People with paralysed legs who use a wheelchair can seldom stand, reach a shelf or talk to others at eye level. They need a powered standing platform: it takes the rider from the wheelchair, brings them upright, holds them safely without any use of the legs, and carries them about the house or workplace. Rooms are small, so it must also move sideways along a worktop and turn on the spot. The rider has good arms and hands and drives it alone. Boarding is from the rear, with the wheelchair driven up behind the platform. If the battery goes flat, the rider must still be able to sit down, and a helper must be able to push the machine. It is used indoors on hard floors and on access ramps, and two people lift it into a car.

| Target or limit | Value |
|---|---|
| Rider | up to 100 kg |
| Own mass | 55 kg at most |
| Doorway to pass when driving | 700 mm clear |
| Length when driving | 850 mm at most |
| Wheelchair to be let in from behind | 550 mm over its front castors |
| Height of the rider's feet above the floor | 90 mm at most |
| Speed | 1 m/s ahead, 0.5 m/s sideways and back |
| Ramp to climb and to hold on | 1 in 12 |
| Backward stability, rider seated and leaning back | 10° slope |
| Effort asked of each hand | 250 N at most |
| Supply on board | 24 V, 800 W |
| Volume | 20 a year |
| Production cost, with tooling | €9,000 each |

The designer's answer:

**What the rider's weight asks**

A 100 kg rider weighs 981 N. While rising, I take 780 N at the hips and the rest on the feet, so each side of a hip sling carries 390 N down. Its strap leaves 40° below level, so it pulls 390 / sin 40° = 607 N, or 763 N if the rider hangs with full weight. For the knees I take 400 N on one shin.

The worst case for the base is a seated rider leaning back. Machine and rider, about 162 kg, then stand almost wholly on the two rear supports: 162 × 9.81 / 2 = 795 N each.

**Sideways in a kitchen**

Two driven wheels with castors can't move sideways. Four steered wheels can, but need four more motors and room to swivel. Four mecanum wheels need only their own drives, so I choose them: 192 mm in diameter, with fifteen free rollers each at 45°.

A 1 in 12 ramp asks 162 × 9.81 × sin 4.8° = 133 N, or 3.2 N m a wheel. A 150 W motor of 0.48 N m through a 25:1 gearbox at 88 % gives 10.6 N m. At 3,000 rpm the wheel turns at 120 rpm, which is 1.2 m/s; the controller holds it to the speeds asked.

The rider's weight must not hang on the gearbox. Each wheel therefore has a 20 mm shaft in two 6004 bearings. The hollow hub reaches back over the bearing housing, which puts the wheel's middle plane between the centres of the two bearings, 2 mm inward of the outer one's.

**Narrow for doors, wide for the chair**

A fixed base that lets in 550 mm of castors, with a leg and wheel of about 152 mm on each side, is 854 mm wide. It misses the doorway. So the rear wheels sit on legs that swing out 35°. Shut, the machine is 612 mm wide; open, the covers' heels stand 677 mm apart.

One actuator drives both legs through a yoke and two 250 mm tie rods; two actuators would add mass and have to be kept in step. The yoke travels 59 mm. Shut, where leverage is least, 1,500 N gives each leg 66 N m against the 34 I allow for. The screw locks itself. A set screw stops each shut leg and takes the wheel's inward thrust off the yoke.

The tie rods lie in 21 mm between the floor plate and the foot plates, which keeps the feet low.

**Rising without the battery**

Folded 50°, the lift arm needs 459 N m about its hinge. An electric actuator at a 105 mm lever would need 4.4 kN. That can be bought, but a flat battery would leave the rider hanging. Two lockable gas springs do the work instead.

- Upright: 1,200 N × 73 mm + 1,150 N × 36 mm = 129 N m, of the 144 needed.
- Folded: about 430 N m of 459.

The rider is to sink by weight and rise by pressing on the grips. Both bicycle levers must be pulled, and each has a thumb catch that engages by itself, so taking hold of the grips frees nothing.

A parallel link inside the arm keeps the chest support upright. The level part of the sling's pull, 465 N, acts 170 mm outside the chest plate's bolts. Across its row of nine holes, 108.6 mm of height is left. At 7.94 mm thick that makes 69 MPa, or 87 with the whole rider hanging; 5052-H32 aluminium yields near 160. At 6.35 mm it would be 108 and 136, with little left for a jerk.

**Not going over backward**

With the rider leaning back and the legs open, I put the common centre at y = 507 mm behind the front axle and 527 mm up. The open rear wheels stand at 537. On wheels alone, the front lifts at atan(30 / 527) = 3.3°.

Longer legs could reach 10°. They would need 77 mm more, which makes the machine 854 mm long and about 1.0 m wide when open. Instead an anti-tip roller trails under each leg's inner heel, 130 mm behind the wheel axle and 13 mm off the floor. Open, the rollers stand at y = 702. The machine rocks 4.5° onto them, or an estimated 6.5° with the frame's give, and goes over at 20.3 − 6.5 = 13.8°. Shut, it rocks 5.7°, or an estimated 8.4° with the give, and goes over at 21.3 − 8.4 = 12.9°.

With legs 30 mm shorter, and rollers 100 mm behind the axle and 8.5 mm off the floor, the shut machine would go over at about 8.7°. A lighter base would then also put the common centre behind the open wheels.

On a roller, 795 N acts 381 mm from the leg's pin: 303 N m. The two bushes, 37 mm apart between centres, take 8.1 kN each, or 20 MPa on 20 × 20 mm of bronze.

**Making twenty a year**

Base, legs and arm are mainly laser-cut S355 plate, MIG welded; tenons locate the main plates of the base. Castings would need patterns. Pivot bores are finished after welding, since welding moves them. Windows in the plates save mass.

The cost aim settles the covers. Thirteen shaped housings in moulds at an assumed €10,000 each would put €6,500 on each of the first twenty machines. They are sintered from PA12 powder with a 3 mm wall, which needs no tool and no draft. The two column covers are bent aluminium sheet. Only the wheel rollers, 1,200 a year, earn a mould: polyurethane over a nylon core.

Housings and hubs are turned from 6061-T6. The wheel stars are cut and bent in two hands, with four of each in a machine.

**Bought parts and wiring**

Gearmotors with brake and encoder, the leg actuator, gas springs, 300 kg swivel eyes, snap hooks, joystick and stop button are bought. A 25.2 V, 20 Ah pack feeds a 50 A fuse and a contactor. The stop button drops the contactor and sets all brakes.

The leg actuator has no hand release, so with a flat battery shut legs would keep the wheelchair out. A reserve pack of 0.8 Ah, stuck to the front member above the controller, then feeds controller, actuator and rear brakes. One opening takes about 2.5 A for 10 s, or less than 0.01 Ah. No motor holds the machine meanwhile, so the front brakes stay set. On a ramp it could still swing round on them, so with a flat battery the legs are opened on level floor only.

Rear motor leads pass close to the leg pins, with a loop that gives up 20 mm as the leg opens. The control unit's twelve-core cable runs inside the arm in a wave, which is its slack for the chest pivot and height setting.

**Assembly and service**

1. Weld, finish the bores, coat, and set the rivet nuts.
2. Pin and shim the legs; fit actuator, yoke and tie rods.
3. Fit drives and wheels, each wheel built aside.
4. Fit the electrics, then the battery.
5. Pin on the lift arm, gas springs, link and chest support.
6. Screw on the covers, foot plates and shin supports.

Screwed covers give access to the drives. Each brake has a latching hand release that stands out of its cover, so a helper can push the machine.

**Check against the brief**

- Rider, 100 kg: shown for the chest plate, 87 MPa of 160. The lift arm, pins and welds have to be worked out; a proof load is to be tested.
- Mass, 55 kg: missed. The estimate is 62 kg, with 27 in the base and 11 in the wheels. 7 kg must come off, and whatever the bellows, arm lock and lifting grips add, chiefly from the base; which plates can be thinner has to be worked out, and may cost stiffness.
- Lifting into a car by two: not shown. That is 31 kg each; grips on the base and the folded size are still to be settled.
- Doorway: met, 612 mm of 700.
- Length: met, 827 mm of 850, over the anti-tip rollers.
- Wheelchair: missed, and to be tested again. The mouth is 677 mm wide, but the space narrows ahead of it, so 550 mm castors enter only about 90 mm. The leg pins must stand further apart and further forward, since the doorway leaves only 44 mm a side, or 44 / tan 35° = 63 mm of depth with no room to steer; the depth a chair needs has to be worked out. Each 10 mm forward also brings the open wheels 10 × (1 − cos 35°) = 1.8 mm forward, so stability has to be worked out with it.
- Foot height: met, 80 mm of 90, on the mat.
- Speed: met by the drives, 1.2 m/s before the limit; sideways and turning on the spot to be tested.
- Ramp: climbing and holding are met. The brakes hold 4 × 0.3 × 25 / 0.096 = 312 N, or 11°. At the ramp's foot the anti-tip rollers clear by only 2.4 mm, less what the tyres give under load, so that place is to be tested.
- Stability, 10°: met as drawn by the sums, 12.9° with shut legs and 13.8° with open ones. Both rest on the estimated give of the frame and are to be tested. Boarding and rising are done with the legs open. Taking 7 kg off the base, some 385 mm ahead of the common centre and as far below it, shifts that centre 7 × 385 / 155 = 17 mm back and up: 2.2° less, which leaves 10.7° shut and 11.6° open. The open wheels then still stand 13 mm behind the centre. But thinner plates give more, and shut only 0.7° is left, so the lighter frame isn't shown to pass until its give is worked out.
- Hand effort: to be tested; I estimate 140 to 210 N a hand with friction.
- Flat battery: pushing the machine is met by the hand releases. So is opening shut legs on level floor, from the reserve pack; the wheelchair then comes in only as far as the mouth lets it. Lowering the rider is in doubt: the springs leave only 15 N m upright and about 29 folded, which friction, filling tolerance and warmth may take up. Their sum must be done before release.
- Supply: 24 V met. Four motors, actuator, brakes and contactor add up to 669 W of ratings; whether losses fit in the other 131 W is to be tested. Peaks of 36 A a driver come to 1,728 W, so the controller must cap them.
- Cost: not costed, so €9,000 is unproven; all parts and tooling must be priced. Printed covers, untooled plate work and four like drives serve it.

Weak spots, all still open:
- Folded, the column covers stand open as a mouth that can trap fingers. A fabric bellows must close it, and the covers, 2 mm apart when upright, must leave room for its folds.
- The springs are filled for one rider; the buyer has yet to say whether several share a machine.
- An arm raised empty must be ridden down by a helper; a lock must be added that keeps an empty arm down even when both levers are pulled.
- The chest support's range suits one size group; which sizes it must fit is to be asked of the buyer.
- There is no suspension, so the wheels want a flat floor; how uneven it may be has to be worked out.

The model that follows still lacks the moved leg pins, the bellows, the lock for the empty arm, the lifting grips and the lighter base. Until they are in it and it weighs 55 kg at most, I don't release it.

design.py (build123d, millimetres) builds the pieces and their assembly, and ends with product, the parts list, where each made piece names the folder of its shop programs. Its other words: bodies: what moves as one, the first standing still; joins: how the copies of a body hold; joints: a tree, each at 0 in the pose drawn; flexible: thin and springy; stops: copies that meet at the end of a range; loops: pins that close a linkage; couples: gears, screws, belts and cables; rolls: how it runs on the floor; cables: drawn only; order: each copy with the way it comes from, and how far; show: about six seconds of the product at work; along: threaded on before the wire is fixed; carries: the load of its use; yearly: how many are made in a year; spec: the ratings, loads, sizes and flows of such a product; drives: what moves each axis; tools: tool points with their payload. Part 1 of 5:

FILE: design.py
"""Powered standing platform on four mecanum wheels. Forward is -y, the rider's left is +x, the front axle lies over y = 0."""

import functools
from math import acos, asin, atan2, copysign, cos, degrees, dist, hypot, radians, sin, sqrt, tan

from build123d import *


def polar(r, angle, centre=(0, 0)):
    return centre[0] + r * cos(radians(angle)), centre[1] + r * sin(radians(angle))


# ---------------------------------------------------------------- stock
THIN, LIGHT, PLATE, HEAVY, THICK, SLAB = 1.52, 2.28, 3.04, 4.76, 6.35, 9.53  # sheet gauges
WALL = 3  # printed covers
SEAM = 0.6  # by which a cover stands back from its neighbour
FOAM, CLOTH, MAT_T = 10, 3, 3
CLEAR = {3: 3.4, 4: 4.5, 5: 5.5, 6: 6.6, 8: 9}  # clearance holes by thread
PLAY = 0.05  # off a pin that runs in a bush or a reamed hole
BUSH_PRESS = 0.04  # ISO 2795 bushes, s7 in H7
RIVET_D, RIVET_L, RIVET_NECK = 6, 8.5, 3  # M4 rivet nuts give 3 mm sheet a thread of 5 mm
GROMMET, WIDE_GROMMET = (12, 7, PLATE), (25, 19, HEAVY)  # hole, bore and sheet
STRAP_HOLE, BAND_W, CABLE_TIE, LOOM_TIE = 5, 3.6, (8, PLATE), (14, HEAVY)  # cable ties: width of the bundle and of the plate that they wrap

# ---------------------------------------------------------------- axes
WHEEL_R, WHEEL_X, WHEELBASE = 96, 248, 585
LEG_PIVOT, LEG_OPEN = (240, 346), 35  # the pin stands in line with its wheel, so that opening costs little wheelbase
HINGE, FOLD = (40, 460), 50  # y, z of the lift hinge
ARM_LENGTH, ARM_LEAN = 590, 17
CHEST_PIVOT = (HINGE[0] + ARM_LENGTH * sin(radians(ARM_LEAN)), HINGE[1] + ARM_LENGTH * cos(radians(ARM_LEAN)))
SHIN_PIVOT, SHIN_SWING = (15, 307), 8

# ---------------------------------------------------------------- wheel; z runs outward along the axle from the rail's outer face
RAIL_X = 214
WHEEL_MID = WHEEL_X - RAIL_X
ROLLERS, ROLLER_ANGLE, ROLLER_D, ROLLER_END_D, ROLLER_L = 15, 45, 23, 16, 54
ROLLER_CIRCLE = WHEEL_R - ROLLER_D / 2
TAB_GAP, TAB_W, TAB_ROOT, TAB_NECK, TAB_BEND, TAB_RELIEF = 56, 13, 15, 11, 4, 3.5
AXLE_D, AXLE_BORE = 7.938, 5.2  # the bolt clamps this sleeve between two tabs, and the roller turns on it
CORE_D, CORE_BORE, CORE_L = 11.112, 8.2, TAB_GAP - 0.6
PLATE_HALF, PLATE_R, PLATE_BORE, WHEEL_T = 27, 69, 90, 3.42
HUB_D, HUB_WAIST, HUB_BORE, HUB_FLANGE, HUB_SPIGOT, HUB_WEB = 112, 94, 85, 9, 2, 17
HUB_SCREWS, HUB_CIRCLE, HUB_HOLE_D, HUB_HOLE_CIRCLE = 6, 102, 18, 56
HUB_IN, HUB_OUT = WHEEL_MID - PLATE_HALF, WHEEL_MID + PLATE_HALF
HUB_FACE = HUB_OUT + HUB_SPIGOT
CAP_D, CAP_H, CAP_EDGE, CAP_TOP, CAP_SEAT, CAP_COUNTERBORE = 120, 10, 2, 2.5, 5.5, 8
SHAFT_D, SHAFT_TAIL_D, SHAFT_TAIL, COLLAR_D, COLLAR = 20, 14, 52, 26, 3
HUB_KEY, TAIL_KEY = (6, 14), (5, 28)  # DIN 6885 A, width and length
HUB_KEY_AT, TAIL_KEY_AT = HUB_FACE - 10, -32
BEARING_D, BEARING_W, BEARING_GAP, BEARING_RING = 42, 12, 18, 27  # 6004-2RS
BEARING_SEAT, BEARING_BORE = SHAFT_D + 0.01, BEARING_D + 0.01  # k5, ground, and H7
HOUSING_D, HOUSING_FLANGE_D, HOUSING_FLANGE, HOUSING_LIP = 52, 82, 7, 3
PILOT_D, PILOT_L, HEAD_ROOM = 48, 4.5, 11.5  # the housing's pilot passes the rail, and its bore centres the gearbox
HOUSING_DEPTH = 2 * BEARING_W + BEARING_GAP
SLEEVE_D, RING_BORE = 25.4, 37
WASHER_D, WASHER_T = 34, 3
DRIVE_HOLES = [(i * 23.5, j * 23.5) for i in (1, -1) for j in (1, -1)]
HOUSING_HOLES = [(i * 34.5, j * 7) for i in (1, -1) for j in (1, -1)]
GEARBOX, GEARBOX_T, GEARBOX_NECK = 62, 54, 38
MOTOR_D, MOTOR_L, BRAKE_D, BRAKE_L, ENCODER_D, ENCODER_L, ROTOR_SHAFT = 52, 80, 50, 28, 40, 14, 8
GEAR_RATIO, GEAR_EFFICIENCY, MOTOR_NM, MOTOR_PEAK_NM, MOTOR_RPM = 25, 0.88, 0.48, 1.15, 3000
MOTOR_AXIS = -HEAVY - GEARBOX_T / 2
MOTOR_END, OUTPUT_D = GEARBOX_NECK + MOTOR_L, 24
BRAKE_END = MOTOR_END + BRAKE_L
DRIVE_END, ENCODER_PLUG_L = BRAKE_END + ENCODER_L, 3
MOTOR_PLUG, ENCODER_PLUG = (30.5, 55), (12, -60)  # radius, and degrees above the outboard side
BRAKE_PLUG = {0: (24, -55), WHEELBASE: (24, -20)}  # by axle; the brake's hand release stands opposite
FREEWHEEL_PIVOT, FREEWHEEL_SWING, FREEWHEEL_W, FREEWHEEL_L, FREEWHEEL_STUD = 12, 24, 8, 18, 9
FREEWHEEL_STALK = {0: 70, WHEELBASE: 22}  # by axle; the handles stand out of the covers' inner faces

# ---------------------------------------------------------------- welded base
FLOOR_Z = 50
FLOOR_TOP = FLOOR_Z + PLATE
FRONT_Y, BULKHEAD_Y, RAIL_END, REAR_Y = -45, 68, 312, 334
COLUMN_X, WALL_X, POD_X, RAIL_IN = 61, 139, 270, RAIL_X - HEAVY
INSIDE_Y = FRONT_Y + PLATE
TENON, TENON_DEPTH, TENON_PLAY = 24, 2.5, 0.2
WALL_TENONS, RAIL_TENONS, COLUMN_TENONS, BULKHEAD_TENONS, FRONT_TENONS = (5, 170), (190,), (14,), (-100, 100), (-175, -100, 100, 175)
CHEEK_TENONS = (205, 120)
TONGUE_X, TONGUE_R = 222, 18  # floor and deck each reach out to the leg's pin with a tongue
TONGUE = [(TONGUE_X + 6, RAIL_END - 1, -6), (*LEG_PIVOT, TONGUE_R)]
FLOOR_SIDE = [(RAIL_X - 3, -47, 3), (RAIL_X + 5, 109, -5), (POD_X - 1, 138, 5), (POD_X - 3, 213, 5), (236, 290, 5), *TONGUE, (190, REAR_Y + 10, -10)]
FLOOR_WINDOW = (40, 122, 126, 250)
DECK_Z, DECK_Y = 112, 262
DECK_OUTLINE = [(WALL_X, DECK_Y, 0), (TONGUE_X - 5, DECK_Y + 5, 5), *TONGUE, (162, RAIL_END + 10, -10), (WALL_X, RAIL_END, 0)]
WALL_TOP = [(RAIL_END, DECK_Z), (DECK_Y, DECK_Z), (DECK_Y, DECK_Z + THICK), (205, DECK_Z + THICK, 30), (170, 135, 10), (INSIDE_Y, 135)]
WALL_WINDOWS = [((-10, 94), (40, 94), 40), ((110, 88), (175, 88), 32)]
RAIL_TOP = [(RAIL_END, DECK_Z), (DECK_Y - 10, DECK_Z, 8), (240, 138, 5), (70, 138, 20), (28, 172, 8), (FRONT_Y, 172, 8)]
RAIL_WINDOW = ((68, 96), (80, 96), 40)
KNEE_Y, KNEE_WAY = 304, (191, 94)  # the web across each pod, ahead of the leg's pin
FRONT_TOP, BULKHEAD_TOP, BULKHEAD_SHOULDER = 125, 225, (112, 200)
WEB_Y, WEB_Z, BRIDGE_TOP, BRIDGE_SHOULDER = -3, (280, 400), 468, 464
BRIDGE_BACK = WEB_Y + SLAB
COLUMN_OUTLINE = [(BULKHEAD_Y, 230, 20), (65, 246, 20), (60, 420, 20), (67, 466, 20), (46, 489, 16), (20, 474, 3),
    (WEB_Y, 474, 3), (WEB_Y, 400, 40), (-16, 300, 40), (INSIDE_Y, 170, 20)]
COLUMN_WINDOWS = [((6, 160), (6, 205), 40), ((27, 362), (27, 392), 26)]
ACTUATOR_WAY, COLUMN_TIE, BULKHEAD_TIE = (52, 86), (48, 338), (48, 216)
HARNESS_NOTCH = (48, 108, 204)  # front edge, bottom, top
SHELF_Z, SHELF_FRONT = 100, -36
BEAM_Y, BEAM_W, BEAM_H, BEAM_WALL = KNEE_Y, 38.1, 19.05, 2.4  # under the floor, from rail to rail
TAB_Y, TAB_TOP = (148, 210), 90
MUDGUARD_X, MUDGUARD_FOOT, MUDGUARD_LEAN, MUDGUARD_L, MUDGUARD_BEND = 292, (126, 55), 17, 147, 5  # between each front tyre and its motor driver
MUDGUARD_EAR, MUDGUARD_SCREW = (24, 21), (138, 20)  # length and width; the screw's place along the plate and ahead of it
CORD_ANCHOR = (31, 213)
BOSS_D, BOSS_X = 34.925, 88
HINGE_PIN_D, HINGE_BUSH = 16, (16, 20, 16, 24, 2)  # ISO 2795: bore, outside, length, flange, flange thickness

# ---------------------------------------------------------------- rear legs and their actuator
LEG_PIN_D, LEG_PIN_HEAD, LEG_PIN_FLATS, LEG_PIN_HOLE, LEG_BUSH = 20, (28, 5), 24, 12.5, (20, 25, 20, 30, 3)
LEG_SHIMS = 1.5  # a stack of 0.5 to 2.5, chosen for the gap that floor and deck have after welding and coating
LEG_TUBE_D, LEG_TUBE_Z = 38.1, (56.2, DECK_Z - LEG_SHIMS - LEG_BUSH[4])
KEEL_Z, GUSSET_Z, CHEEK_R = 55.4, 97, 25
KEEL_TOP = KEEL_Z + THICK
KEEL_X, KEEL_FRONT, LEG_START, LEG_END, GUSSET_END = 156, 338, 345, 640, 402
KEEL_OUTLINE = [(258, 440, 6), (RAIL_X, 452, 5), (RAIL_X, LEG_END, 4), (KEEL_X, LEG_END, 6), (KEEL_X, KEEL_FRONT, 3)]
KEEL_SLOT = ((237, 388), (237, 404), 20)
LEG_PLATE_TOP = [(627, 120, 10), (610, 139, 10), (560, 139, 20), (505, 115, 30), (LEG_START, 107, 3)]
LEG_WINDOW, LEG_TIE = ((425, 86), (485, 88), 22), (362, 88)
# An anti-tip roller trails under each leg's inner heel, the corner that lies furthest back when the leg is open. It stands clear of floor and ramps
TIP_ROLLER_D, TIP_ROLLER_W, TIP_PLAY, TIP_TRAIL, TIP_GAP = 31.75, 12, 0.3, 130, 13
TIP_AXLE = (WHEELBASE + TIP_TRAIL, TIP_GAP + TIP_ROLLER_D / 2)
TIP_BRACKET_X, TIP_BRACKET_FRONT, TIP_TENON, TIP_EYE_R, TIP_ARM_Z = 153, 560, 600, 13, 24.4  # the arm passes under the cover's heel, then rises to its eye
TIP_BUSH_D, TIP_BUSH_L, TIP_FLANGE, TIP_BOLT_HOLE = 14, TIP_ROLLER_W + 2 * TIP_PLAY, (19.05, 2), 8.4
CRANK_PIN, TIE_L, TIE_W, EYE_R, LINK_BUSH_D = (165, 365), 250, 14, 10, 10
OPEN_LEG = Pos(*LEG_PIVOT) * Rot(0, 0, -LEG_OPEN) * Pos(*LEG_PIVOT).inverse()
CRANK_OPEN = tuple((OPEN_LEG * Pos(*CRANK_PIN)).position)[:2]
# A block on each shut leg bears on a set screw in the web, which sets the wheel's toe and takes its side thrust off the yoke.
# The same block is the leg sensor's target, and covers its whole face.
LEG_STOP_SIDES, LEG_STOP_Z, LEG_STOP_EDGE = (172, 206), 69, 8
STOP_SCREW, SENSOR_LEG = (LEG_STOP_SIDES[0] + LEG_STOP_EDGE, LEG_STOP_Z), (LEG_STOP_SIDES[1] - LEG_STOP_EDGE, LEG_STOP_Z)
LEG_SENSOR_Y = KEEL_FRONT - 1
YOKE_PIN_X, YOKE_L, YOKE_HALF, YOKE_POST, YOKE_Z = 22, 24, 30, 8, (53.6, 88)
YOKE_Y = [y - sqrt(TIE_L**2 - (x - YOKE_PIN_X) ** 2) for x, y in (CRANK_PIN, CRANK_OPEN)]
STROKE = YOKE_Y[1] - YOKE_Y[0]
TIE_Z = KEEL_TOP + 0.3
SHOE_W, SHOE_FLAT, SHOE_PLAY, SHOE_OVERRUN = 14, 12, 0.2, 3
ACTUATOR_Z, ACTUATOR_TUBE, ACTUATOR_ROD, ACTUATOR_END = 78, 26, 16, 134
ACTUATOR_BOX = (-19, 56, 38)  # x from, x to, height
ACTUATOR_N = 1500
ACTUATOR_SCREWS = [(-27, 66), (-27, 110), (12, 110), (48, 110)]

# ---------------------------------------------------------------- lift arm: s runs along it from the hinge, w forward
ARM_X, ARM_FRONT, ARM_BACK = 16, 48, -18
ARM_HUB_D, ARM_HUB_HALF = 28.575, COLUMN_X - 2.5
TOP_BOSS_D, TOP_PIN_D, TOP_BUSH = 22.225, 12, (12, 16, 12, 20, 1.5)
FORK_X, FORK_PLAY = 22, 0.6  # inner face of the lugs that stand on either side of the arm; room a side in every fork, for welding and coat
STRIP_S, STRIP_SLITS, STRIP_SLIT = (175, 535), (255, 355, 455), (80, 2.5)
ARM_SLOTS = [((150, 14), (190, 14), 12), ((215, 14), (228, 14), 12), ((252, 14), (282, 14), 12), ((306, 2), (340, 2), 12),
    ((364, 2), (404, 2), 12), ((385, 26), (490, 26), 12), ((440, 0), (502, 0), 14)]
ARM_EYES, ARM_TIE = [(115, -6), (545, -6)], (118, 20)
MAIN_SPRING = ((112, 140), (113, 535), 238, 40, 14)  # foot and head (y, z); length and diameter of the tube, and the rod; sized for a 100 kg rider
SHORT_SPRING = ((75, 250), (76, 510), 148, 28, 10)
SPRING_EYE, SPRING_NECK, SPRING_HEAD, SPRING_PIN_D, SPACER_D = 20, 20, 30, 10, 15.875
LINK_OFFSET, LINK_W, LINK_EYE_R, LINK_PIN_D, LINK_BOSS_HALF = 34, 16, 15, 12, 13.5  # the parallel link that keeps the chest support upright
LINK_STEP = LINK_OFFSET * sqrt(0.5)
LINK_FOOT, LINK_HEAD = [(y - LINK_STEP, z + LINK_STEP) for y, z in (HINGE, CHEST_PIVOT)]
BUFFER_D, BUFFER_H, BUFFER_X, BUFFER_Z, BUFFER_STUD, STOP_PAD = 25, 10, 20, 416, 9, 26
TAIL_Y = BRIDGE_BACK + BUFFER_H + THICK  # the edge of the folded arm that carries the stop pads
SENSOR_UP, UP_SENSOR_X, SENSOR_L = (40, 430), ARM_X + PLATE + 2, 50
HANDLE_D, HANDLE_WALL = 22.225, 1.5  # 7/8 inch, as bicycle grips and levers need
HANDLE_X, HANDLE_Y, HANDLE_FOOT, HANDLE_Z, HANDLE_R, HANDLE_END = 53, 35, 608, 973, 75, 272
RIBS = ((620, 50, 67), (755, 66, 116))  # top face, rear end of the ears, rear end beside the arm
RIB_FRONT, RIB_EAR, RIB_SCREW, RIB_WAY = 18, 20, 18, (26, 30)
GRIP_D, GRIP_BORE, GRIP_X, LEVER_X = 32, 21.7, 150, 137
LEVER_PIVOT, LEVER_BELLY, LEVER_BELLY_R, LEVER_DROOP = 30, (58, 66), 21, 55
CATCH_R, CATCH_ANGLE, CATCH_D, CATCH_NECK, CATCH_PUSH, CATCH_BOSS = 13, 45, 5, 3, 6.5, 13  # the lever's safety catch, placed from its pivot

# ---------------------------------------------------------------- column covers
COVER_HALF, COVER_VEE, SPLIT_Z = 78, 13, 494
LOWER_RIDGE, LOWER_LEAN, UPPER_RIDGE, UPPER_LEAN = -19, 9.5, -17, 3
LOWER_ENDS, UPPER_ENDS = (162, 266, 490, SPLIT_Z - 1), (SPLIT_Z + 1, 493, 797, 815)  # heights: ridge and corner below, corner and ridge above
LOWER_SIDE = [(70, 263), (57, 438), (21, 441, 3), (19, 478)]
UPPER_SIDE = [(20, 481), (46, 481, 3), (78, 765, 3)]
EDGE_TRIM, EDGE_TRIM_ENDS = (6, 6, 7), (30, 4)  # on the edges that pass the knees: thickness, grip and bead; bare at either end
LOWER_SCREWS = [(10, 452), (54, 276)]
STRIPE_T = 2
LOWER_STRIPE = [(9, 0), (11, 334)]  # half width, distance along the ridge
UPPER_STRIPE = [(13, 0), (13, 46), (24, 58), (24, 194), (13, 206), (13, 319)]

# ---------------------------------------------------------------- chest support
CHEST_Y, CHEST_Z, CHEST_HALF, CHEST_FACET, CHEST_STUB, CHEST_BEND = 250, (958, 1126), 116, 69, 36, 12
CHEST_T = 7.94  # the sling's pull bends the plate across its rows of holes
CHEST_X = CHEST_HALF + CHEST_FACET * sqrt(0.5) + CHEST_BEND + CHEST_T
STUB_Y = CHEST_Y + CHEST_X - CHEST_HALF
CHEST_SCREW_X, CHEST_VENT_X = 44, 84
CHEST_ROW = [972 + 14 * k for k in range(9)]  # the plate is bolted on up to 28 lower or 56 higher than drawn, with all that it carries
CHEST_SCREW_Z = CHEST_ROW[4], CHEST_ROW[6]
CHEST_WINDOWS, CHEST_WINDOW_W, CHEST_EYE = ((976, 1024), (1050, 1108)), 30, (100, 1030)
BRACKET_Z, BRACKET_W, BRACKET_BEND = (984, 1066), 20, 7
WING_OUTLINE = [(STUB_Y + 4, CHEST_Z[0], 4), (356, CHEST_Z[0], 10), (424, 903, 8), (447, 903, 8),
    (447, 1085, 20), (408, CHEST_Z[1], 20), (STUB_Y + 4, CHEST_Z[1], 4)]
WING_PAD = [(STUB_Y + 40, 952, 5), (420, 930, 10), (455, 930, 10), (455, 1090, 24), (412, 1134, 24), (STUB_Y + 40, 1134, 5)]
WING_WINDOWS = [[(366, 1046, 8), (420, 1046, 8), (420, 1076, 8), (398, 1104, 8), (366, 1104, 8)],
    [(366, 980, 8), (420, 994, 8), (420, 1024, 8), (366, 1024, 8)]]
SLING_HOLE, WING_EYE, WING_SCREW = [(STUB_Y + 22, z) for z in (976, 1042, 1108)]  # all three pass the plate and its wing
WING_ROW = [(436, 915 + 15 * k) for k in range(11)]
CORD_HOLE, BELT_HOLE = WING_ROW[3], WING_ROW[8]
WING_X = CHEST_X + THICK
PAD_RIM, SHIN_RIM, WINDOW_RIM = 8, 18, 4
BELT_W, BELT_Y, BELT_R, BUCKLE = 50, 545, 70, (70, 14, 60)
SLING_REACH, SLING_TILT, SLING_W, SLING_T, SLING_R = 260, 40, 240, 5, 45  # quilted cloth; its back lies so far from the eye nuts
SLING_SIDE, SLING_TIP_R, SLING_CORD, EYELET_D = 62, 90, (11, 70), 9
BINDING_W, BINDING_T, WEBBING_W, WEBBING_T, WEBBING_TAIL = 8, 0.8, 38, 2, 108
SLIDE_AT, SLIDE_L, SLIDE_BAR = 100, 32, 6  # the lifting strap's adjusters take in or let out 40 a side
GRAB_L, GRAB_W, GRAB_H, GRAB_FOOT, GRAB_AT = 110, 20, 8, 20, 20
EYE_NUT_AT, EYE_NUT_BORE, EYE_NUT_RING = 22.5, 25, 11  # swivel lifting point M8, EN 1677-1
EYE_NUT_H, EYE_NUT_FLATS, EYE_NUT_NECK, SWIVEL_Z, SWIVEL_PLAY = 17.5, 17, 13, (9, 15), 0.1
HOOK_SEAT, HOOK_GAPE, HOOK_SECTION, HOOK_THROAT, HOOK_BAR = 12.2, 14, 8, (21.5, 36.5), (52.5, 59.5)  # places count from the middle of the eye
CONSOLE_Y, CONSOLE_Z, CONSOLE_HALF, CONSOLE_NOSE = 124, (1100, 1146), 58, (44, 22)
CONSOLE_SCREWS, CONSOLE_EAR = [(-68, 1116), (68, 1116)], (20, 6)  # the ears' height and thickness
CONSOLE_GUSSET, CONSOLE_LID_SCREWS = (60, 40), [(-47, 240), (47, 240), (0, 132)]  # the gussets' length and depth; they lean on the chest plate
FITTINGS = JOYSTICK_AT, STOP_AT, GAUGE_AT, POWER_AT, LEGS_AT = (10, 204), (-34, 152), (2, 156), (36, 172), (-34, 210)
PANEL_HOLE, FITTING_DEPTH = 22.3, 30  # 22 mm panel fittings
SECOND_POLE = 5  # a switch's second pair of terminals stands so far behind its first
LID_Z = CONSOLE_Z[0] - PLATE
JOYSTICK_TILT = 15

# ---------------------------------------------------------------- shin supports and foot plates
SHIN_X, SHIN_Y, SHIN_Z, SHIN_HALF, SHIN_FACET, SHIN_FLARE = 110, 172, (304, 428), 28, 54, 15  # takes a calf of 130 between the pads
SHIN_WING = [(24, 304, 6), (24, 346, 8), (76, 378, 14), (76, 428, 14)]  # distance from the bend, height
SHIN_WINDOWS, SHIN_BOLT_Z, SHIN_BOLT_Y = ((326, 350), (382, 406)), (355, 383), 148
SHIN_SETTINGS = (0, 12, 24)  # each shell can be bolted on so much further out; it guides the seated rider's knee past the folded arm's cover
SHIN_BOSS_D, SHIN_SEAT_H, SHIN_BORE = 50, 10, 8.2
LINING_BORE, LINING_T, SHIN_STOP, SHIN_STOP_HOLE, DOWEL_D, DOWEL_L = 34, 2, (-14, 0), 9, 5, 20
SHIN_ARM_X = COLUMN_X + PLATE + SHIN_SEAT_H + LINING_T + THICK
SHIN_RISE = degrees(atan2(sum(SHIN_BOLT_Z) / 2 - SHIN_PIVOT[1], SHIN_BOLT_Y - SHIN_PIVOT[0]))
FOOT_X, FOOT_HALF, FOOT_Y, FOOT_RIM, FOOT_HEEL, FOOT_BEND = 72, 56, (84, 386), 22, 45, 4  # 120 between the rims, 310 from the front cover to the heel
FOOT_TOE, FOOT_RIM_Y = (47, 128), 140  # half width and end of the toe, beside the gas spring
FOOT_POST_H, FOOT_SCREWS = 21, [(s * x, y) for x, y in ((36, 108), (20, 322)) for s in (-1, 1)]  # the tie rods sweep between them
FOOT_Z = FLOOR_TOP + FOOT_POST_H

# ---------------------------------------------------------------- electrics
BATTERY, BATTERY_Y = (114, 78, 150), 9
RESERVE, RESERVE_Z = (32, 60, 54), 84  # on the front member, above the controller
STRAP_W, STRAP_T = 25, 1.2
BOARD, BOARD_AT, BOARD_Z, BOARD_T = (68, 102), (101.5, 13), FLOOR_Z + 12, 1.6
BOARD_HOLES = [(i * 29.5, j * 46) for i in (1, -1) for j in (1, -1)]
STANDOFF_D, PLUG_EDGE = 4.2, 28
SIDE_PLUGS = {"leg sensor": -32, "rear brake": -21, "front brake": -11, "driver": 0}  # along both long edges of the board
PLUGS = {"supply": (-PLUG_EDGE, 13), "coil": (-PLUG_EDGE, 26), "actuator": (-12, 39), "console": (2, 29),
    "upright sensor": (PLUG_EDGE, 13), "charging": (PLUG_EDGE, 26), "reserve": (2, 17)}
DRIVER, DRIVER_AT = (110, 66, 26), (183, 101)
DRIVER_HOLES = [(i * 50, j * 26) for i in (1, -1) for j in (1, -1)]
CONTACTOR_AT, FUSE_AT, BLOCK_AT, SOCKET_AT = (-102, 28), (-102, -22), (-100, 142), (-94, 198)
CONTACTOR_HOLES, FUSE_HOLES, BLOCK_HOLES, SOCKET_HOLES = [(0, -27), (0, 27)], [(-26, 0), (26, 0)], [(-24, 0), (24, 0)], [(-9.5, 12), (9.5, -12)]
SOCKET_CUTOUT, SOCKET_FLANGE = 24, (26, 31)  # XLR, D size

# ---------------------------------------------------------------- skin of the base, left side: corners and facets
WELL_X = WALL_X - 3.6
SKIN = {
    "nose top": (16, -78, 157), "nose side": (88, -74, 116), "apron": (172, -62, 116), "apron end": (191, -62, 134),
    "shoulder": (84, -42, 259), "brow": (172, -18, 258), "crown": (114, 78, 256), "nape": (84, 78, 257), "temple": (156, 88, 228),
    "back in": (84, 78, 80), "back out": (WELL_X, 82, 80), "back mid": (WELL_X, 88, 196),
    "guard front": (187, -45, 223), "guard rear": (191, 21, 235), "guard tip": (305, 33, 213), "guard foot": (297, 140, 68),
    "lip in": (203, -54, 207), "lip out": (306, 22, 200), "lip foot": (204, -62, 131), "lip heel": (299, 125, 66),
    "flank": (291, 147, 186), "sill": (289, 192, 50), "sill end": (261, 295, 50), "haunch": (251, 292, 159),
    "ridge": (152, 209, 178), "ridge end": (152, 333, 143), "well top": (WELL_X, 209, 160), "well end": (WELL_X, 343, 135), "well foot": (WELL_X, 343, 80),
    "gate top": (258, 317, 135), "gate foot": (262, 315, 50),
}
FRONT_COVER = [
    ("nose top", "nose side", "shoulder"), ("nose side", "apron", "shoulder"), ("apron", "brow", "shoulder"), ("apron", "apron end", "guard front", "brow"),
    ("shoulder", "brow", "crown", "nape"), ("brow", "temple", "crown"), ("brow", "guard front", "guard rear"), ("brow", "guard rear", "temple"),
    ("back mid", "crown", "temple"), ("back mid", "back out", "back in", "nape", "crown"),
]
WHEEL_GUARD = [
    ("guard front", "guard tip", "guard rear"), ("guard front", "lip in", "lip out", "guard tip"),
    ("guard front", "apron end", "lip foot", "lip in"), ("guard tip", "lip out", "lip heel", "guard foot"),
]
SIDE_COVER = [
    ("guard rear", "guard tip", "flank"), ("guard rear", "flank", "temple"), ("temple", "flank", "ridge"),
    ("ridge", "flank", "haunch"), ("ridge", "haunch", "ridge end"),
    ("guard tip", "guard foot", "flank"), ("flank", "guard foot", "sill"), ("flank", "sill", "sill end", "haunch"),
    ("haunch", "sill end", "gate foot", "gate top"), ("gate top", "well end", "ridge end", "haunch"),
    ("temple", "ridge", "well top", "back mid"), ("ridge", "ridge end", "well end", "well top"), ("well top", "well end", "well foot", "back out", "back mid"),
]
GUARD_JOINT = ("guard rear", "guard tip", "guard foot")
# The leg cover's knuckle turns in the side cover's mouth, and its roof fans out under that cover's edge, so that no gap opens for a finger.
ROOF_Z, ROOF_FAN = 130, {"root top": (76, 165), "roof side": (76, 195), "roof tip": (76, 228), "roof neck": (36, 270)}  # radius and angle from the pin
KNUCKLE_RINGS, KNUCKLE_ANGLES = {"foot": (33, 40), "side": (33, 88), "out": (28, ROOF_Z)}, {"knuckle": -62, "joint": -31, "root": 0}
LEG_SKIN = {
    **{f"{name} {ring}": (*polar(r, angle, LEG_PIVOT), z) for name, angle in KNUCKLE_ANGLES.items() for ring, (r, z) in KNUCKLE_RINGS.items()},
    **{name: (*polar(*at, LEG_PIVOT), ROOF_Z) for name, at in ROOF_FAN.items()},
    "root in": (148, 368, 116), "root sole": (148, 368, 40),
    "top": (176, 481, 147), "cheek": (286, 467, 122), "bulge": (274, 408, 88), "chin": (290, 474, 32), "tip": (298, 516, 86), "jaw": (295, 490, 32),
    "in": (148, 481, 131), "in end": (148, 624, 131), "end": (176, 620, 147), "heel": (176, 649, 122),
    "heel in": (148, 649, 114), "heel foot": (176, 649, 40), "sole": (148, 649, 40),
    "trim top": (194, 493, 149), "trim cheek": (291, 484, 125), "trim tip": (300, 534, 92), "trim jaw": (297, 505, 32),
    "trim end": (194, 622, 149), "trim heel": (194, 651, 123), "trim foot": (194, 651, 40),
}
LEG_COVER = [
    *[(f"{a} {low}", f"{b} {low}", f"{b} {high}", f"{a} {high}") for a, b in (("knuckle", "joint"), ("joint", "root"))
        for low, high in (("foot", "side"), ("side", "out"))],
    ("root top", "roof side", "roof tip", "knuckle out", "joint out", "root out"),
    ("root top", "root out", "top"), ("root out", "cheek", "top"), ("root out", "bulge", "cheek"),
    ("root out", "root side", "bulge"), ("root side", "root foot", "chin", "bulge"),
    ("bulge", "chin", "tip", "cheek"), ("chin", "jaw", "tip"), ("root in", "root top", "top", "in"), ("in", "top", "end", "in end"),
    ("in end", "end", "heel", "heel in"), ("heel in", "heel", "heel foot", "sole"), ("root sole", "root in", "in", "in end", "heel in", "sole"),
]
LEG_TRIM = [
    ("top", "cheek", "trim cheek", "trim top"), ("cheek", "tip", "trim tip", "trim cheek"), ("tip", "jaw", "trim jaw", "trim tip"),
    ("top", "trim top", "trim end", "end"), ("end", "trim end", "trim heel", "heel"), ("heel", "trim heel", "trim foot", "heel foot"),
]
NOSE_RIM = [(13, -80, 156), (85, -78, 113), (94, -81, 90), (64, -81, 45)]
NOSE_FACE = [(10, -88, 150), (79, -90, 110), (87, -92, 90), (60, -94, 50)]
BUMPER_ROWS = [[(88, -68, 113), (170, -60, 113), (177, -52, 113)], [(90, -78, 88), (170, -71, 88), (179, -52, 88)],
    [(70, -78, 46.5), (163, -69, 46.5), (171, -52, 46.5)]]
NOSE_SCREWS, BUMPER_SCREWS = [(-45, 68), (45, 68)], [(x, -34) for x in (-150, -45, 45, 150)]
FRONT_COVER_SCREWS, GUARD_SCREWS = [(116, 190), (114, 106)], [(-20, 160), (10, 160)]
SIDE_SCREWS, WELL_SCREWS = [(160, 78), (198, 68)], [(110, 123), (252, 110)]
LEG_POSTS = [(246, 428), (164, 384), (170, 631)]
BOSS, SEAT = 12, 3.6  # screw bosses in the covers: diameter, and plastic left under the head


# ================================================================ drawing aids
def shifted(points, by):
    return [(p[0] + by[0], p[1] + by[1], *p[2:]) for p in points]


def flipped(points):
    """The same corners on the other side of x = 0, in the order that carries the outline on."""
    return [(-p[0], *p[1:]) for p in reversed(points)]


def face_of(runs):
    """A face from runs of (start, middle, end) arcs or single corners, which straight lines join."""
    edges = []
    for run, following in zip(runs, runs[1:] + runs[:1]):
        if len(run) == 3:
            edges.append(Edge.make_three_point_arc(*run))
        if dist(run[-1], following[0]) > 1e-6:
            edges.append(Edge.make_line(run[-1], following[0]))
    face = Face(Wire(edges))
    return face if face.normal_at().Z > 0 else -face


def contour(corners):
    """An outline through corners (x, y), or (x, y, radius) where it is rounded."""
    runs = []
    for before, corner, after in zip(corners[-1:] + corners[:-1], corners, corners[1:] + corners[:1]):
        at, r = Vector(*corner[:2]), corner[2] if len(corner) > 2 else 0
        a, b = (Vector(*before[:2]) - at).normalized(), (Vector(*after[:2]) - at).normalized()
        half = acos(max(-1, min(1, a.dot(b)))) / 2
        points = [at + a * (r / tan(half)), at + (a + b).normalized() * (r / sin(half) - r), at + b * (r / tan(half))] if r else [at]
        runs.append([(p.X, p.Y) for p in points])
    return face_of(runs)


def belt(circles):
    """An outline that runs anticlockwise round circles (x, y, radius) like a belt; a negative radius is a hollow, 0 a corner."""
    ways = [degrees(atan2(b[1] - a[1], b[0] - a[0]) - asin((b[2] - a[2]) / dist(a[:2], b[:2]))) - 90 for a, b in zip(circles, circles[1:] + circles[:1])]
    runs = []
    for (x, y, r), come, go in zip(circles, ways[-1:] + ways[:-1], ways):
        sweep = (go - come) % 360 if r > 0 else -((come - go) % 360)
        runs.append([polar(r, come + k * sweep / 2, (x, y)) for k in range(3)] if r else [(x, y)])
    return face_of(runs)


def slot(a, b, width):
    return belt([(*a, width / 2), (*b, width / 2)])


def window(x0, x1, y0, y1, r=0):
    return contour([(x0, y0, r), (x1, y0, r), (x1, y1, r), (x0, y1, r)])


def holes(places, d):
    """Round holes in the sketch that is being drawn; tapped holes have their thread's diameter."""
    with Locations(*[p[:2] for p in places]):
        Circle(d / 2, mode=Mode.SUBTRACT)


def pierced(face, cuts=(), **rounds):
    """A panel less its windows, and less round holes given as name=(places, diameter)."""
    with BuildSketch() as panel:
        add(face)
        for cut in cuts:
            add(cut, mode=Mode.SUBTRACT)
        for places, d in rounds.values():
            holes(places, d)
    return panel.sketch.face()


def standing(y0, y1, tenons):
    """The lower edge of a plate that stands on the floor plate, with the tenons that locate it."""
    edge = [(y0, FLOOR_TOP)]
    for y in tenons:
        low = FLOOR_TOP - TENON_DEPTH
        edge += [(y - TENON / 2, FLOOR_TOP), (y - TENON / 2, low), (y + TENON / 2, low), (y + TENON / 2, FLOOR_TOP)]
    return edge + [(y1, FLOOR_TOP)]


def broken(profile):
    """Corners (radius, z) of a turned profile given as (diameter, z), or (diameter, z, chamfer)."""
    points, out = [Vector(p[0] / 2, p[1]) for p in profile], []
    for k, corner in enumerate(profile):
        ends = [points[k - 1], points[(k + 1) % len(points)]]
        out += [points[k] + (end - points[k]).normalized() * corner[2] for end in ends] if len(corner) > 2 else [points[k]]
    return [(p.X, p.Y) for p in out]


def turn(profile, mode=Mode.ADD):
    """Revolves a profile about z in the part that is being built."""
    revolve(Plane.XZ * contour(broken(profile)), Axis.Z, mode=mode)


def rod(d, start, way, length, mode=Mode.ADD):
    """A round boss or hole in the part that is being built."""
    add(Solid.make_cylinder(d / 2, length, Plane(start, z_dir=way)), mode=mode)


def block(x0, x1, y0, y1, z0, z1, r=0, mode=Mode.ADD):
    extrude(Pos(0, 0, z0) * window(x0, x1, y0, y1, r), z1 - z0, dir=(0, 0, 1), mode=mode)


class Blank:
    """A flat blank and what is folded from it. Panels are drawn edge to edge; the bend allowance is let in between them."""

    def __init__(self, face, t, radius=None, place=Location()):
        self.t, self.radius, self.place = t, radius or t, place
        self.k = 0.38 if self.radius <= t else 0.43 if self.radius <= 3 * t else 0.5
        self.panels, self.bends = [(face, Location(), place)], []
        self.flat, self.solids = [face], [place * Solid.extrude(face, (0, 0, t))]

    def flange(self, on, a, b, angle, face):
        """Folds face up by angle along the edge a to b of panel on; the face lies to the left of that edge."""
        _, in_flat, in_piece = self.panels[on]
        edge = Pos(*a) * Rot(0, 0, degrees(atan2(b[1] - a[1], b[0] - a[0])))
        length, allowance = dist(a, b), radians(abs(angle)) * (self.radius + self.k * self.t)
        centre = self.t + self.radius if angle > 0 else -self.radius
        flat_at = in_flat * edge * Pos(0, allowance) * edge.inverse()
        piece_at = in_piece * edge * Pos(0, 0, centre) * Rot(angle, 0, 0) * Pos(0, 0, -centre) * edge.inverse()
        bend = Solid.revolve(Plane.XZ * window(0, length, 0, self.t), abs(angle), Axis((0, 0, centre), (angle, 0, 0)))
        self.solids += [in_piece * edge * bend, piece_at * Solid.extrude(face, (0, 0, self.t))]
        self.flat += [in_flat * edge * window(0, length, 0, allowance), flat_at * face]
        self.bends.append(([(in_flat * edge * Pos(x, allowance / 2)).position for x in (0, length)], angle))
        self.panels.append((face, flat_at, piece_at))
        return len(self.panels) - 1

    def pair(self, on, x, y0, y1, angle, face):
        """The same flange at +x and at -x, on a pair of panels."""
        other = face.mirror(Plane.YZ)
        return self.flange(on[0], (x, y1), (x, y0), angle, face), self.flange(on[1], (-x, y0), (-x, y1), angle, other if other.normal_at().Z > 0 else -other)


def shell(corners, facets, neighbours=(), seam=0, glued=()):
    """A faceted cover of even wall. Facets run anticlockwise as seen from outside; the neighbours' facets mitre its rim, with a seam except at the glued corners."""
    fan = lambda faces: [(f[0], f[k], f[k + 1]) for f in faces for k in range(1, len(f) - 1)]
    at = {name: Vector(p) for name, p in corners.items()}
    own, whole = fan(facets), fan([*facets, *neighbours])
    sides = [(t[k], t[(k + 1) % 3]) for t in own for k in range(3)]
    rim = [(a, b) for a, b in sides if (b, a) not in sides]
    normal = lambda t: (at[t[1]] - at[t[0]]).cross(at[t[2]] - at[t[0]]).normalized()
    outer, inner = {}, {}
    for name in sorted({n for t in own for n in t}):
        normals, inward = [normal(t) for t in whole if name in t], Vector()
        for _ in range(12):
            inward += sum((n * (-WALL - n.dot(inward)) for n in normals), Vector()) / len(normals)
        back = sum((normal(t).cross(at[b] - at[a]).normalized() for a, b in rim if name in (a, b) for t in own if a in t and b in t), Vector())
        outer[name] = at[name] + (back * (2 * seam / max(back.length**2, 0.6)) if back.length and name not in glued else Vector())
        inner[name] = outer[name] + inward
    triangles = [[outer[n] for n in t] for t in own] + [[inner[n] for n in reversed(t)] for t in own]
    for a, b in map(sorted, rim):
        triangles += [[outer[a], outer[b], inner[b]], [outer[a], inner[b], inner[a]]]
    solid = Solid(Shell([Face(Wire.make_polygon(t)) for t in triangles]))
    return solid if solid.volume > 0 else -solid


def to_skin(corners, facets, start, way, d=BOSS):
    """A boss from start along way, up to the middle of the cover's wall."""
    start, way, hits = Vector(start), Vector(way), []
    for t in ([Vector(corners[n]) for n in (f[0], f[k], f[k + 1])] for f in facets for k in range(1, len(f) - 1)):
        n = (t[1] - t[0]).cross(t[2] - t[0]).normalized()
        if n.dot(way) > 0.1:
            run = n.dot(t[0] - start) / n.dot(way)
            if run > 0 and all(n.dot((t[(k + 1) % 3] - t[k]).cross(start + way * run - t[k])) >= 0 for k in range(3)):
                hits.append((run, n))
    run, n = min(hits, key=lambda hit: hit[0])
    boss = Solid.make_cylinder(d / 2, run + 2 * d, Plane(start, z_dir=way))
    add(boss.split(Plane(start + way * run - n * (WALL / 2), z_dir=n), Keep.BOTTOM))


def screw_well(start, way):
    """The hole and counterbore of an M4 cover screw; start lies on the steel that it goes into."""
    rod(CLEAR[4], Vector(start) - Vector(way), way, 40, Mode.SUBTRACT)
    rod(8.6, Vector(start) + Vector(way) * SEAT, way, 40, Mode.SUBTRACT)


def drive_frame(s, y, plug=(0, 0)):
    """The axes of the gearmotor on side s of the axle at y, turned about the motor until a plug stands where it should."""
    toward = 1 if y == 0 else -1
    frame = Location(Plane((s * RAIL_X, y, WHEEL_R), x_dir=(0, toward, 0), z_dir=(s, 0, 0)))
    return frame * Pos(0, 0, MOTOR_AXIS) * Rot(-s * toward * plug[1], 0, 0) * Pos(0, 0, -MOTOR_AXIS)


FREEWHEEL = Pos(MOTOR_END + BRAKE_L / 2, 0, MOTOR_AXIS - FREEWHEEL_PIVOT) * Rot(180, 0, 0)  # on the brake: z along its hand release, at half swing


def freewheel_way(brake, length, play):
    """Cuts the room that a brake's hand release sweeps out of the part that is being built."""
    half = FREEWHEEL_W / 2 + play
    fan = belt([(0, 0, half), *[(*polar(length, 90 + k * FREEWHEEL_SWING / 2), half) for k in (-1, 1)]])
    extrude(brake * FREEWHEEL * Location(Plane.XZ) * fan, half + 0.1, both=True, mode=Mode.SUBTRACT)


MUDGUARD = Pos(0, *MUDGUARD_FOOT) * Rot(90 + MUDGUARD_LEAN, 0, 0)
ARCH_SCREW = tuple((MUDGUARD * Pos(0, *MUDGUARD_SCREW)).position)[1:]


# ================================================================ covers
@functools.cache
def front_cover_shape():
    with BuildPart() as cover:
        add(shell(SKIN, FRONT_COVER, WHEEL_GUARD + SIDE_COVER, SEAM))
        for x, z in FRONT_COVER_SCREWS:
            to_skin(SKIN, FRONT_COVER, (x, BULKHEAD_Y + PLATE, z), (0, 1, 0))
            screw_well((x, BULKHEAD_Y + PLATE, z), (0, 1, 0))
    return cover.part


def other_hand(part):
    with BuildPart() as right:
        add(part)
        mirror(about=Plane.YZ, mode=Mode.REPLACE)
    return right.part


def make_front_cover_left():
    return front_cover_shape()


def make_front_cover_right():
    with BuildPart() as cover:
        add(other_hand(front_cover_shape()))
        w, h = SOCKET_FLANGE  # for the charging plug and its latch
        extrude(Plane.XZ.offset(-BULKHEAD_Y) * Pos(*SOCKET_AT) * window(-w / 2 - 1, w, -h / 2 - 1, h / 2 + 1, 3), 30, dir=(0, 1, 0), mode=Mode.SUBTRACT)
    return cover.part


@functools.cache
def make_wheel_guard_left():
    with BuildPart() as guard:
        add(shell(SKIN, WHEEL_GUARD, FRONT_COVER + SIDE_COVER, SEAM, GUARD_JOINT))
        roof = Plane(Face(Wire.make_polygon([SKIN[n] for n in WHEEL_GUARD[0]]))).offset(-WALL / 2)
        web = Solid.extrude(Plane.YZ.offset(RAIL_IN) * window(-29, 18, 150, 260, 4), (-SEAT, 0, 0))
        add(web.split(roof, Keep.BOTTOM))
        for y, z in GUARD_SCREWS:
            rod(CLEAR[4], (RAIL_IN, y, z), (-1, 0, 0), SEAT, Mode.SUBTRACT)
    return guard.part


def make_wheel_guard_right():
    return other_hand(make_wheel_guard_left())


@functools.cache
def make_side_cover_left():
    with BuildPart() as cover:
        add(shell(SKIN, SIDE_COVER, FRONT_COVER + WHEEL_GUARD, SEAM, GUARD_JOINT))
        for x, way, screws in ((POD_X, (1, 0, 0), SIDE_SCREWS), (MUDGUARD_X, (1, 0, 0), [ARCH_SCREW]), (WALL_X, (-1, 0, 0), WELL_SCREWS)):
            for y, z in screws:
                to_skin(SKIN, SIDE_COVER, (x, y, z), way)
                screw_well((x, y, z), way)
        freewheel_way(drive_frame(1, 0, BRAKE_PLUG[0]), FREEWHEEL_L + FREEWHEEL_STALK[0], 0.5)
    return cover.part


def make_side_cover_right():
    return other_hand(make_side_cover_left())


@functools.cache
def make_leg_cover_left():
    with BuildPart() as cover:
        add(shell(LEG_SKIN, LEG_COVER, LEG_TRIM))
        for x, y in LEG_POSTS:
            to_skin(LEG_SKIN, LEG_COVER, (x, y, KEEL_TOP), (0, 0, 1), 11)
            rod(5, (x, y, KEEL_TOP), (0, 0, 1), 10, Mode.SUBTRACT)  # for an M4 heat-set insert
        freewheel_way(drive_frame(1, WHEELBASE, BRAKE_PLUG[WHEELBASE]), FREEWHEEL_L + FREEWHEEL_STALK[WHEELBASE], 0.5)
    return cover.part


def make_leg_cover_right():
    return other_hand(make_leg_cover_left())


@functools.cache
def make_leg_trim_left():
    with BuildPart() as trim:
        add(shell(LEG_SKIN, LEG_TRIM, LEG_COVER))
    return trim.part


def make_leg_trim_right():
    return other_hand(make_leg_trim_left())


def mirrored_rows(rows):
    """Named corners of a cover that is the same on both sides, row by row from right to left."""
    return {(i, k): p for i, row in enumerate(rows) for k, p in enumerate(flipped(row) + row)}


def make_nose_panel():
    corners = {(i, k): p for i, ring in enumerate((NOSE_RIM, NOSE_FACE)) for k, p in enumerate(flipped(ring)[::-1] + ring[::-1])}
    bevel = [((0, k), (0, (k + 1) % 8), (1, (k + 1) % 8), (1, k)) for k in range(8)]
    face = [((1, k), (1, k + 1), (1, 6 - k), (1, 7 - k)) for k in range(3)]
    with BuildPart() as nose:
        add(shell(corners, bevel + face))
        for x, z in NOSE_SCREWS:
            back = (x, BUMPER_ROWS[1][0][1], z)
            to_skin(corners, face, back, (0, -1, 0))
            rod(5, back, (0, -1, 0), 9, Mode.SUBTRACT)  # for an M4 heat-set insert
    return nose.part

def make_bumper():
    facets = [((i, k), (i + 1, k), (i + 1, k + 1), (i, k + 1)) for i in range(2) for k in range(5)]
    sole = [(x - 1, y + 1) for x, y, _ in BUMPER_ROWS[2]] + [(160, -26, 4)]
    with BuildPart() as bumper:
        add(shell(mirrored_rows(BUMPER_ROWS), facets))
        extrude(Pos(0, 0, FLOOR_Z - SEAT) * contour(flipped(sole) + sole), SEAT, dir=(0, 0, 1))
        for x, y in BUMPER_SCREWS:
            rod(CLEAR[4], (x, y, FLOOR_Z), (0, 0, -1), SEAT, Mode.SUBTRACT)
        for x, z in NOSE_SCREWS:
            rod(BOSS, (x, BUMPER_ROWS[1][0][1] + 1, z), (0, 1, 0), SEAT - 1)
            rod(CLEAR[4], (x, BUMPER_ROWS[1][0][1], z), (0, 1, 0), SEAT, Mode.SUBTRACT)
    return bumper.part


def ridge_frame(ridge, lean):
    """x across, y rearward and z along the ridge of a column cover, from the split."""
    return Pos(0, ridge, SPLIT_Z) * Rot(-lean, 0, 0)


def column_cover(ridge, lean, ends, side, screws, bosses=()):
    """A cover of four panels. The blank's x runs from the ridge to the rider's right, its y along the ridge."""
    vee, outer, to_local = radians(COVER_VEE), 2 * THIN, ridge_frame(ridge, lean).inverse()
    crest, corner = outer * tan(vee), outer * tan(radians(45) - vee / 2)
    width, depth = COVER_HALF / cos(vee) - crest - corner, COVER_HALF * tan(vee)
    along = lambda z, back: (z - SPLIT_Z + back * sin(radians(lean))) / cos(radians(lean))
    r0, c0, c1, r1 = along(ends[0], 0), along(ends[1], depth), along(ends[2], depth), along(ends[3], 0)

    def on_side(y, z, *rest):
        p = (to_local * Pos(0, y, z)).position
        return width + p.Y - depth - corner, p.Z, *rest

    front = contour([(0, r0), (width, c0), (width, c1), (0, r1)])
    flank = pierced(contour([(width, c0), *[on_side(*p) for p in side], (width, c1)]),
        [Pos(*on_side(y, z)) * Face(Wire.make_circle(d / 2)) for y, z, d in bosses], screws=([on_side(*p) for p in screws], CLEAR[4]))
    way = (-cos(vee), sin(vee), 0)
    blank = Blank(front, THIN, place=Location(Plane(Vector(way) * crest, x_dir=way, z_dir=(sin(vee), cos(vee), 0))))
    left = blank.flange(0, (0, r0), (0, r1), 2 * COVER_VEE, contour([(0, r0), (0, r1), (-width, c1), (-width, c0)]))
    blank.pair((0, left), width, c0, c1, 90 - COVER_VEE, flank)
    return blank


def blank_lower_cover():
    return column_cover(LOWER_RIDGE, LOWER_LEAN, LOWER_ENDS, LOWER_SIDE, LOWER_SCREWS, [(*SHIN_PIVOT, SHIN_BOSS_D + 2)])


def rib_screw(rib):
    return (RIB_FRONT + 4 + rib[1]) / 2, rib[0] - RIB_SCREW


def blank_upper_cover():
    return column_cover(UPPER_RIDGE, UPPER_LEAN, UPPER_ENDS, UPPER_SIDE, [rib_screw(rib) for rib in RIBS])


def folded(blank):
    with BuildPart() as piece:
        add(blank.solids)
    return piece.part


def make_lower_cover():
    return folded(blank_lower_cover())


def make_upper_cover():
    return folded(blank_upper_cover())


def ridge_trim(outline):
    """A raised strip that lies over the ridge of a column cover."""
    half, slope = max(w for w, _ in outline) + 1, tan(radians(COVER_VEE))
    vee = [(-half, half * slope), (0, 0), (half, half * slope)]
    with BuildPart() as trim:
        extrude(contour(vee + shifted(vee[::-1], (0, -STRIPE_T))), outline[-1][1], dir=(0, 0, 1))
        extrude(Plane.XZ * contour(outline + flipped(outline)), half, both=True, mode=Mode.INTERSECT)
    return trim.part


def make_lower_trim():
    return ridge_trim(LOWER_STRIPE)


def make_upper_trim():
    return ridge_trim(UPPER_STRIPE)


# ================================================================ wheel
def turned(profile):
    with BuildPart() as piece:
        turn(profile)
    return piece.part


def tube_profile(outside, bore, z0, z1, chamfer=0.3):
    return [(bore, z0, chamfer), (outside, z0, chamfer), (outside, z1, chamfer), (bore, z1, chamfer)]


def post_profile(outside, thread, height):
    """A round that is tapped through, and welded to a plate."""
    return [(thread, 0), (outside, 0, 0.3), (outside, height, 0.3), (thread, height)]


HUB_HOLES = [polar(HUB_CIRCLE / 2, 360 * k / HUB_SCREWS) for k in range(HUB_SCREWS)]
HUB_LIGHTENING = [polar(HUB_HOLE_CIRCLE / 2, 30 + 60 * k) for k in range(6)]


def blank_wheel_plate(hand):
    """A star whose tabs are bent in by the roller angle. Its inner face is z = 0; hand is 1 or -1."""
    angle = radians(ROLLER_ANGLE)
    setback = TAB_BEND * tan(angle / 2)
    corner = (TAB_GAP / 2 - PLATE_HALF * cos(angle)) / sin(angle)
    line, eye = corner - setback, corner - 2 * setback + (PLATE_HALF - TAB_GAP / 2 * cos(angle)) / sin(angle)
    high = ROLLER_CIRCLE + TAB_W / 2
    low = high - TAB_ROOT
    relief = [(x, line - TAB_RELIEF - 0.2, TAB_RELIEF) for x in (low, low - 2 * TAB_RELIEF - 1)]
    arm = [(PLATE_R, line - TAB_NECK - 10, 3), (high, line - TAB_NECK, 3), (high, line), (low, line), *relief]
    tab = [(low, line, 0), (high, line, 0), (ROLLER_CIRCLE, eye, TAB_W / 2)]
    spun = lambda points, k: [(*polar(hypot(x, y), hand * (degrees(atan2(y, x)) + 360 * k / ROLLERS)), *r) for x, y, *r in points]
    star = contour([p for k in range(ROLLERS) for p in spun(arm, k)])
    blank = Blank(pierced(star, bore=([(0, 0)], PLATE_BORE), screws=(HUB_HOLES, CLEAR[4])), WHEEL_T, TAB_BEND)
    for k in range(ROLLERS):
        a, b = [p[:2] for p in spun(tab[:2], k)[::hand]]
        blank.flange(0, a, b, -ROLLER_ANGLE, pierced(belt(spun(tab, k)[::hand]), axle=(spun(tab[2:], k), 5.1)))
    return blank


def make_wheel_plate_a():
    return folded(blank_wheel_plate(1))


def make_wheel_plate_b():
    return folded(blank_wheel_plate(-1))


def make_roller():
    """A barrel whose crown follows the wheel's rim."""
    crown = ROLLER_L / 2 - 4
    shoulder = sqrt(WHEEL_R**2 - (crown * sin(radians(ROLLER_ANGLE))) ** 2) - ROLLER_CIRCLE
    with BuildPart() as roller:
        with BuildSketch(Plane.XZ):
            with BuildLine():
                ThreePointArc((shoulder, -crown), (ROLLER_D / 2, 0), (shoulder, crown))
                Polyline((shoulder, crown), (ROLLER_END_D / 2, ROLLER_L / 2), (CORE_D / 2, ROLLER_L / 2),
                    (CORE_D / 2, -ROLLER_L / 2), (ROLLER_END_D / 2, -ROLLER_L / 2), (shoulder, -crown))
            make_face()
        revolve(axis=Axis.Z)
    return roller.part


ROLLER_SLEEVE = [(AXLE_BORE, -TAB_GAP / 2), (AXLE_D, -TAB_GAP / 2), (AXLE_D, TAB_GAP / 2), (AXLE_BORE, TAB_GAP / 2)]
CORE = [(CORE_BORE, -CORE_L / 2), (CORE_D, -CORE_L / 2), (CORE_D, CORE_L / 2), (CORE_BORE, CORE_L / 2)]
SPIGOT_D = PLATE_BORE - 0.4
HUB = [
    (HUB_BORE, HUB_IN - HUB_SPIGOT), (SPIGOT_D, HUB_IN - HUB_SPIGOT, 0.5), (SPIGOT_D, HUB_IN), (HUB_D, HUB_IN, 0.5),
    (HUB_D, HUB_IN + HUB_FLANGE), (HUB_WAIST, HUB_IN + HUB_FLANGE),
    (HUB_WAIST, HUB_OUT - HUB_FLANGE), (HUB_D, HUB_OUT - HUB_FLANGE), (HUB_D, HUB_OUT, 0.5), (SPIGOT_D, HUB_OUT), (SPIGOT_D, HUB_FACE, 0.5),
    (SHAFT_D, HUB_FACE), (SHAFT_D, HUB_FACE - HUB_WEB, 0.5), (HUB_BORE, HUB_FACE - HUB_WEB),
]
CAP = [(PLATE_BORE, 0, 0.5), (CAP_D, 0, 0.5), (CAP_D, CAP_H, CAP_EDGE), (0, CAP_H), (0, CAP_H - CAP_TOP), (PLATE_BORE, CAP_H - CAP_TOP)]
SHAFT_END, SHAFT_THREAD = HUB_FACE - 0.5, 18
SHAFT = [
    (0, -SHAFT_TAIL), (SHAFT_TAIL_D - 0.03, -SHAFT_TAIL, 1), (SHAFT_TAIL_D - 0.03, -COLLAR), (COLLAR_D, -COLLAR, 0.5), (COLLAR_D, 0), (BEARING_SEAT, 0),
    (BEARING_SEAT, HOUSING_DEPTH + 2), (SHAFT_D - 0.03, HOUSING_DEPTH + 3), (SHAFT_D - 0.03, SHAFT_END, 0.5),
    (8, SHAFT_END), (8, SHAFT_END - SHAFT_THREAD), (0, SHAFT_END - SHAFT_THREAD),
]
HOUSING = [
    (BEARING_BORE, -PILOT_L, 0.5), (PILOT_D, -PILOT_L, 0.5), (PILOT_D, 0), (HOUSING_FLANGE_D, 0, 0.5), (HOUSING_FLANGE_D, HOUSING_FLANGE, 0.5),
    (HOUSING_D, HOUSING_FLANGE), (HOUSING_D, HOUSING_DEPTH + HOUSING_LIP, 1),
    (RING_BORE, HOUSING_DEPTH + HOUSING_LIP), (RING_BORE, HOUSING_DEPTH), (BEARING_BORE, HOUSING_DEPTH),
]
BEARING_SLEEVE = tube_profile(SLEEVE_D, SHAFT_D + 0.2, 0, BEARING_GAP)
BEARING_SPACER = tube_profile(BEARING_D - 0.8, RING_BORE, 0, BEARING_GAP)
HUB_SPACER = tube_profile(SLEEVE_D, SHAFT_D + 0.2, 0, HUB_FACE - HUB_WEB - HOUSING_DEPTH)
END_WASHER = tube_profile(WASHER_D, 8.5, 0, WASHER_T, 0.5)
KEY_DEPTH = {6: (3.5, 2.8), 5: (3, 2.3)}  # DIN 6885: in the shaft, in the hub


def make_roller_core():
    return turned(CORE)


def make_roller_sleeve():
    return turned(ROLLER_SLEEVE)


def make_wheel_hub():
    with BuildPart() as hub:
        turn(HUB)
        block(0, SHAFT_D / 2 + KEY_DEPTH[6][1], -HUB_KEY[0] / 2, HUB_KEY[0] / 2, HUB_IN, HUB_FACE, mode=Mode.SUBTRACT)
        for x, y in HUB_HOLES:
            rod(4, (x, y, HUB_IN), (0, 0, 1), HUB_OUT - HUB_IN, Mode.SUBTRACT)
        for x, y in HUB_LIGHTENING:
            rod(HUB_HOLE_D, (x, y, HUB_FACE), (0, 0, -1), HUB_WEB, Mode.SUBTRACT)
    return hub.part


def make_hub_cap():
    with BuildPart() as cap:
        turn(CAP)
        with Locations(*[(x, y, CAP_H) for x, y in HUB_HOLES]):
            CounterBoreHole(CLEAR[4] / 2, CAP_COUNTERBORE / 2, CAP_H - CAP_SEAT)
    return cap.part


def key_outline(size):
    return slot((0, (size[0] - size[1]) / 2), (0, (size[1] - size[0]) / 2), size[0])


def key_seat(size, d, z):
    """The floor of a keyseat on the shaft's +x side."""
    return Location(Plane.YZ.offset(d / 2 - KEY_DEPTH[size[0]][0])) * Pos(0, z)


KEY_SEATS = [(HUB_KEY, SHAFT_D, HUB_KEY_AT), (TAIL_KEY, SHAFT_TAIL_D, TAIL_KEY_AT)]


def make_wheel_shaft():
    with BuildPart() as shaft:
        turn(SHAFT)
        for size, d, z in KEY_SEATS:
            extrude(key_seat(size, d, z) * key_outline(size), size[0], dir=(1, 0, 0), mode=Mode.SUBTRACT)
    return shaft.part


def make_bearing_housing():
    with BuildPart() as housing:
        turn(HOUSING)
        with Locations(*HOUSING_HOLES):
            Hole(CLEAR[6] / 2)
        with Locations(*DRIVE_HOLES):
            Hole(HEAD_ROOM / 2)
    return housing.part


def make_bearing_sleeve():
    return turned(BEARING_SLEEVE)


def make_bearing_spacer():
    return turned(BEARING_SPACER)
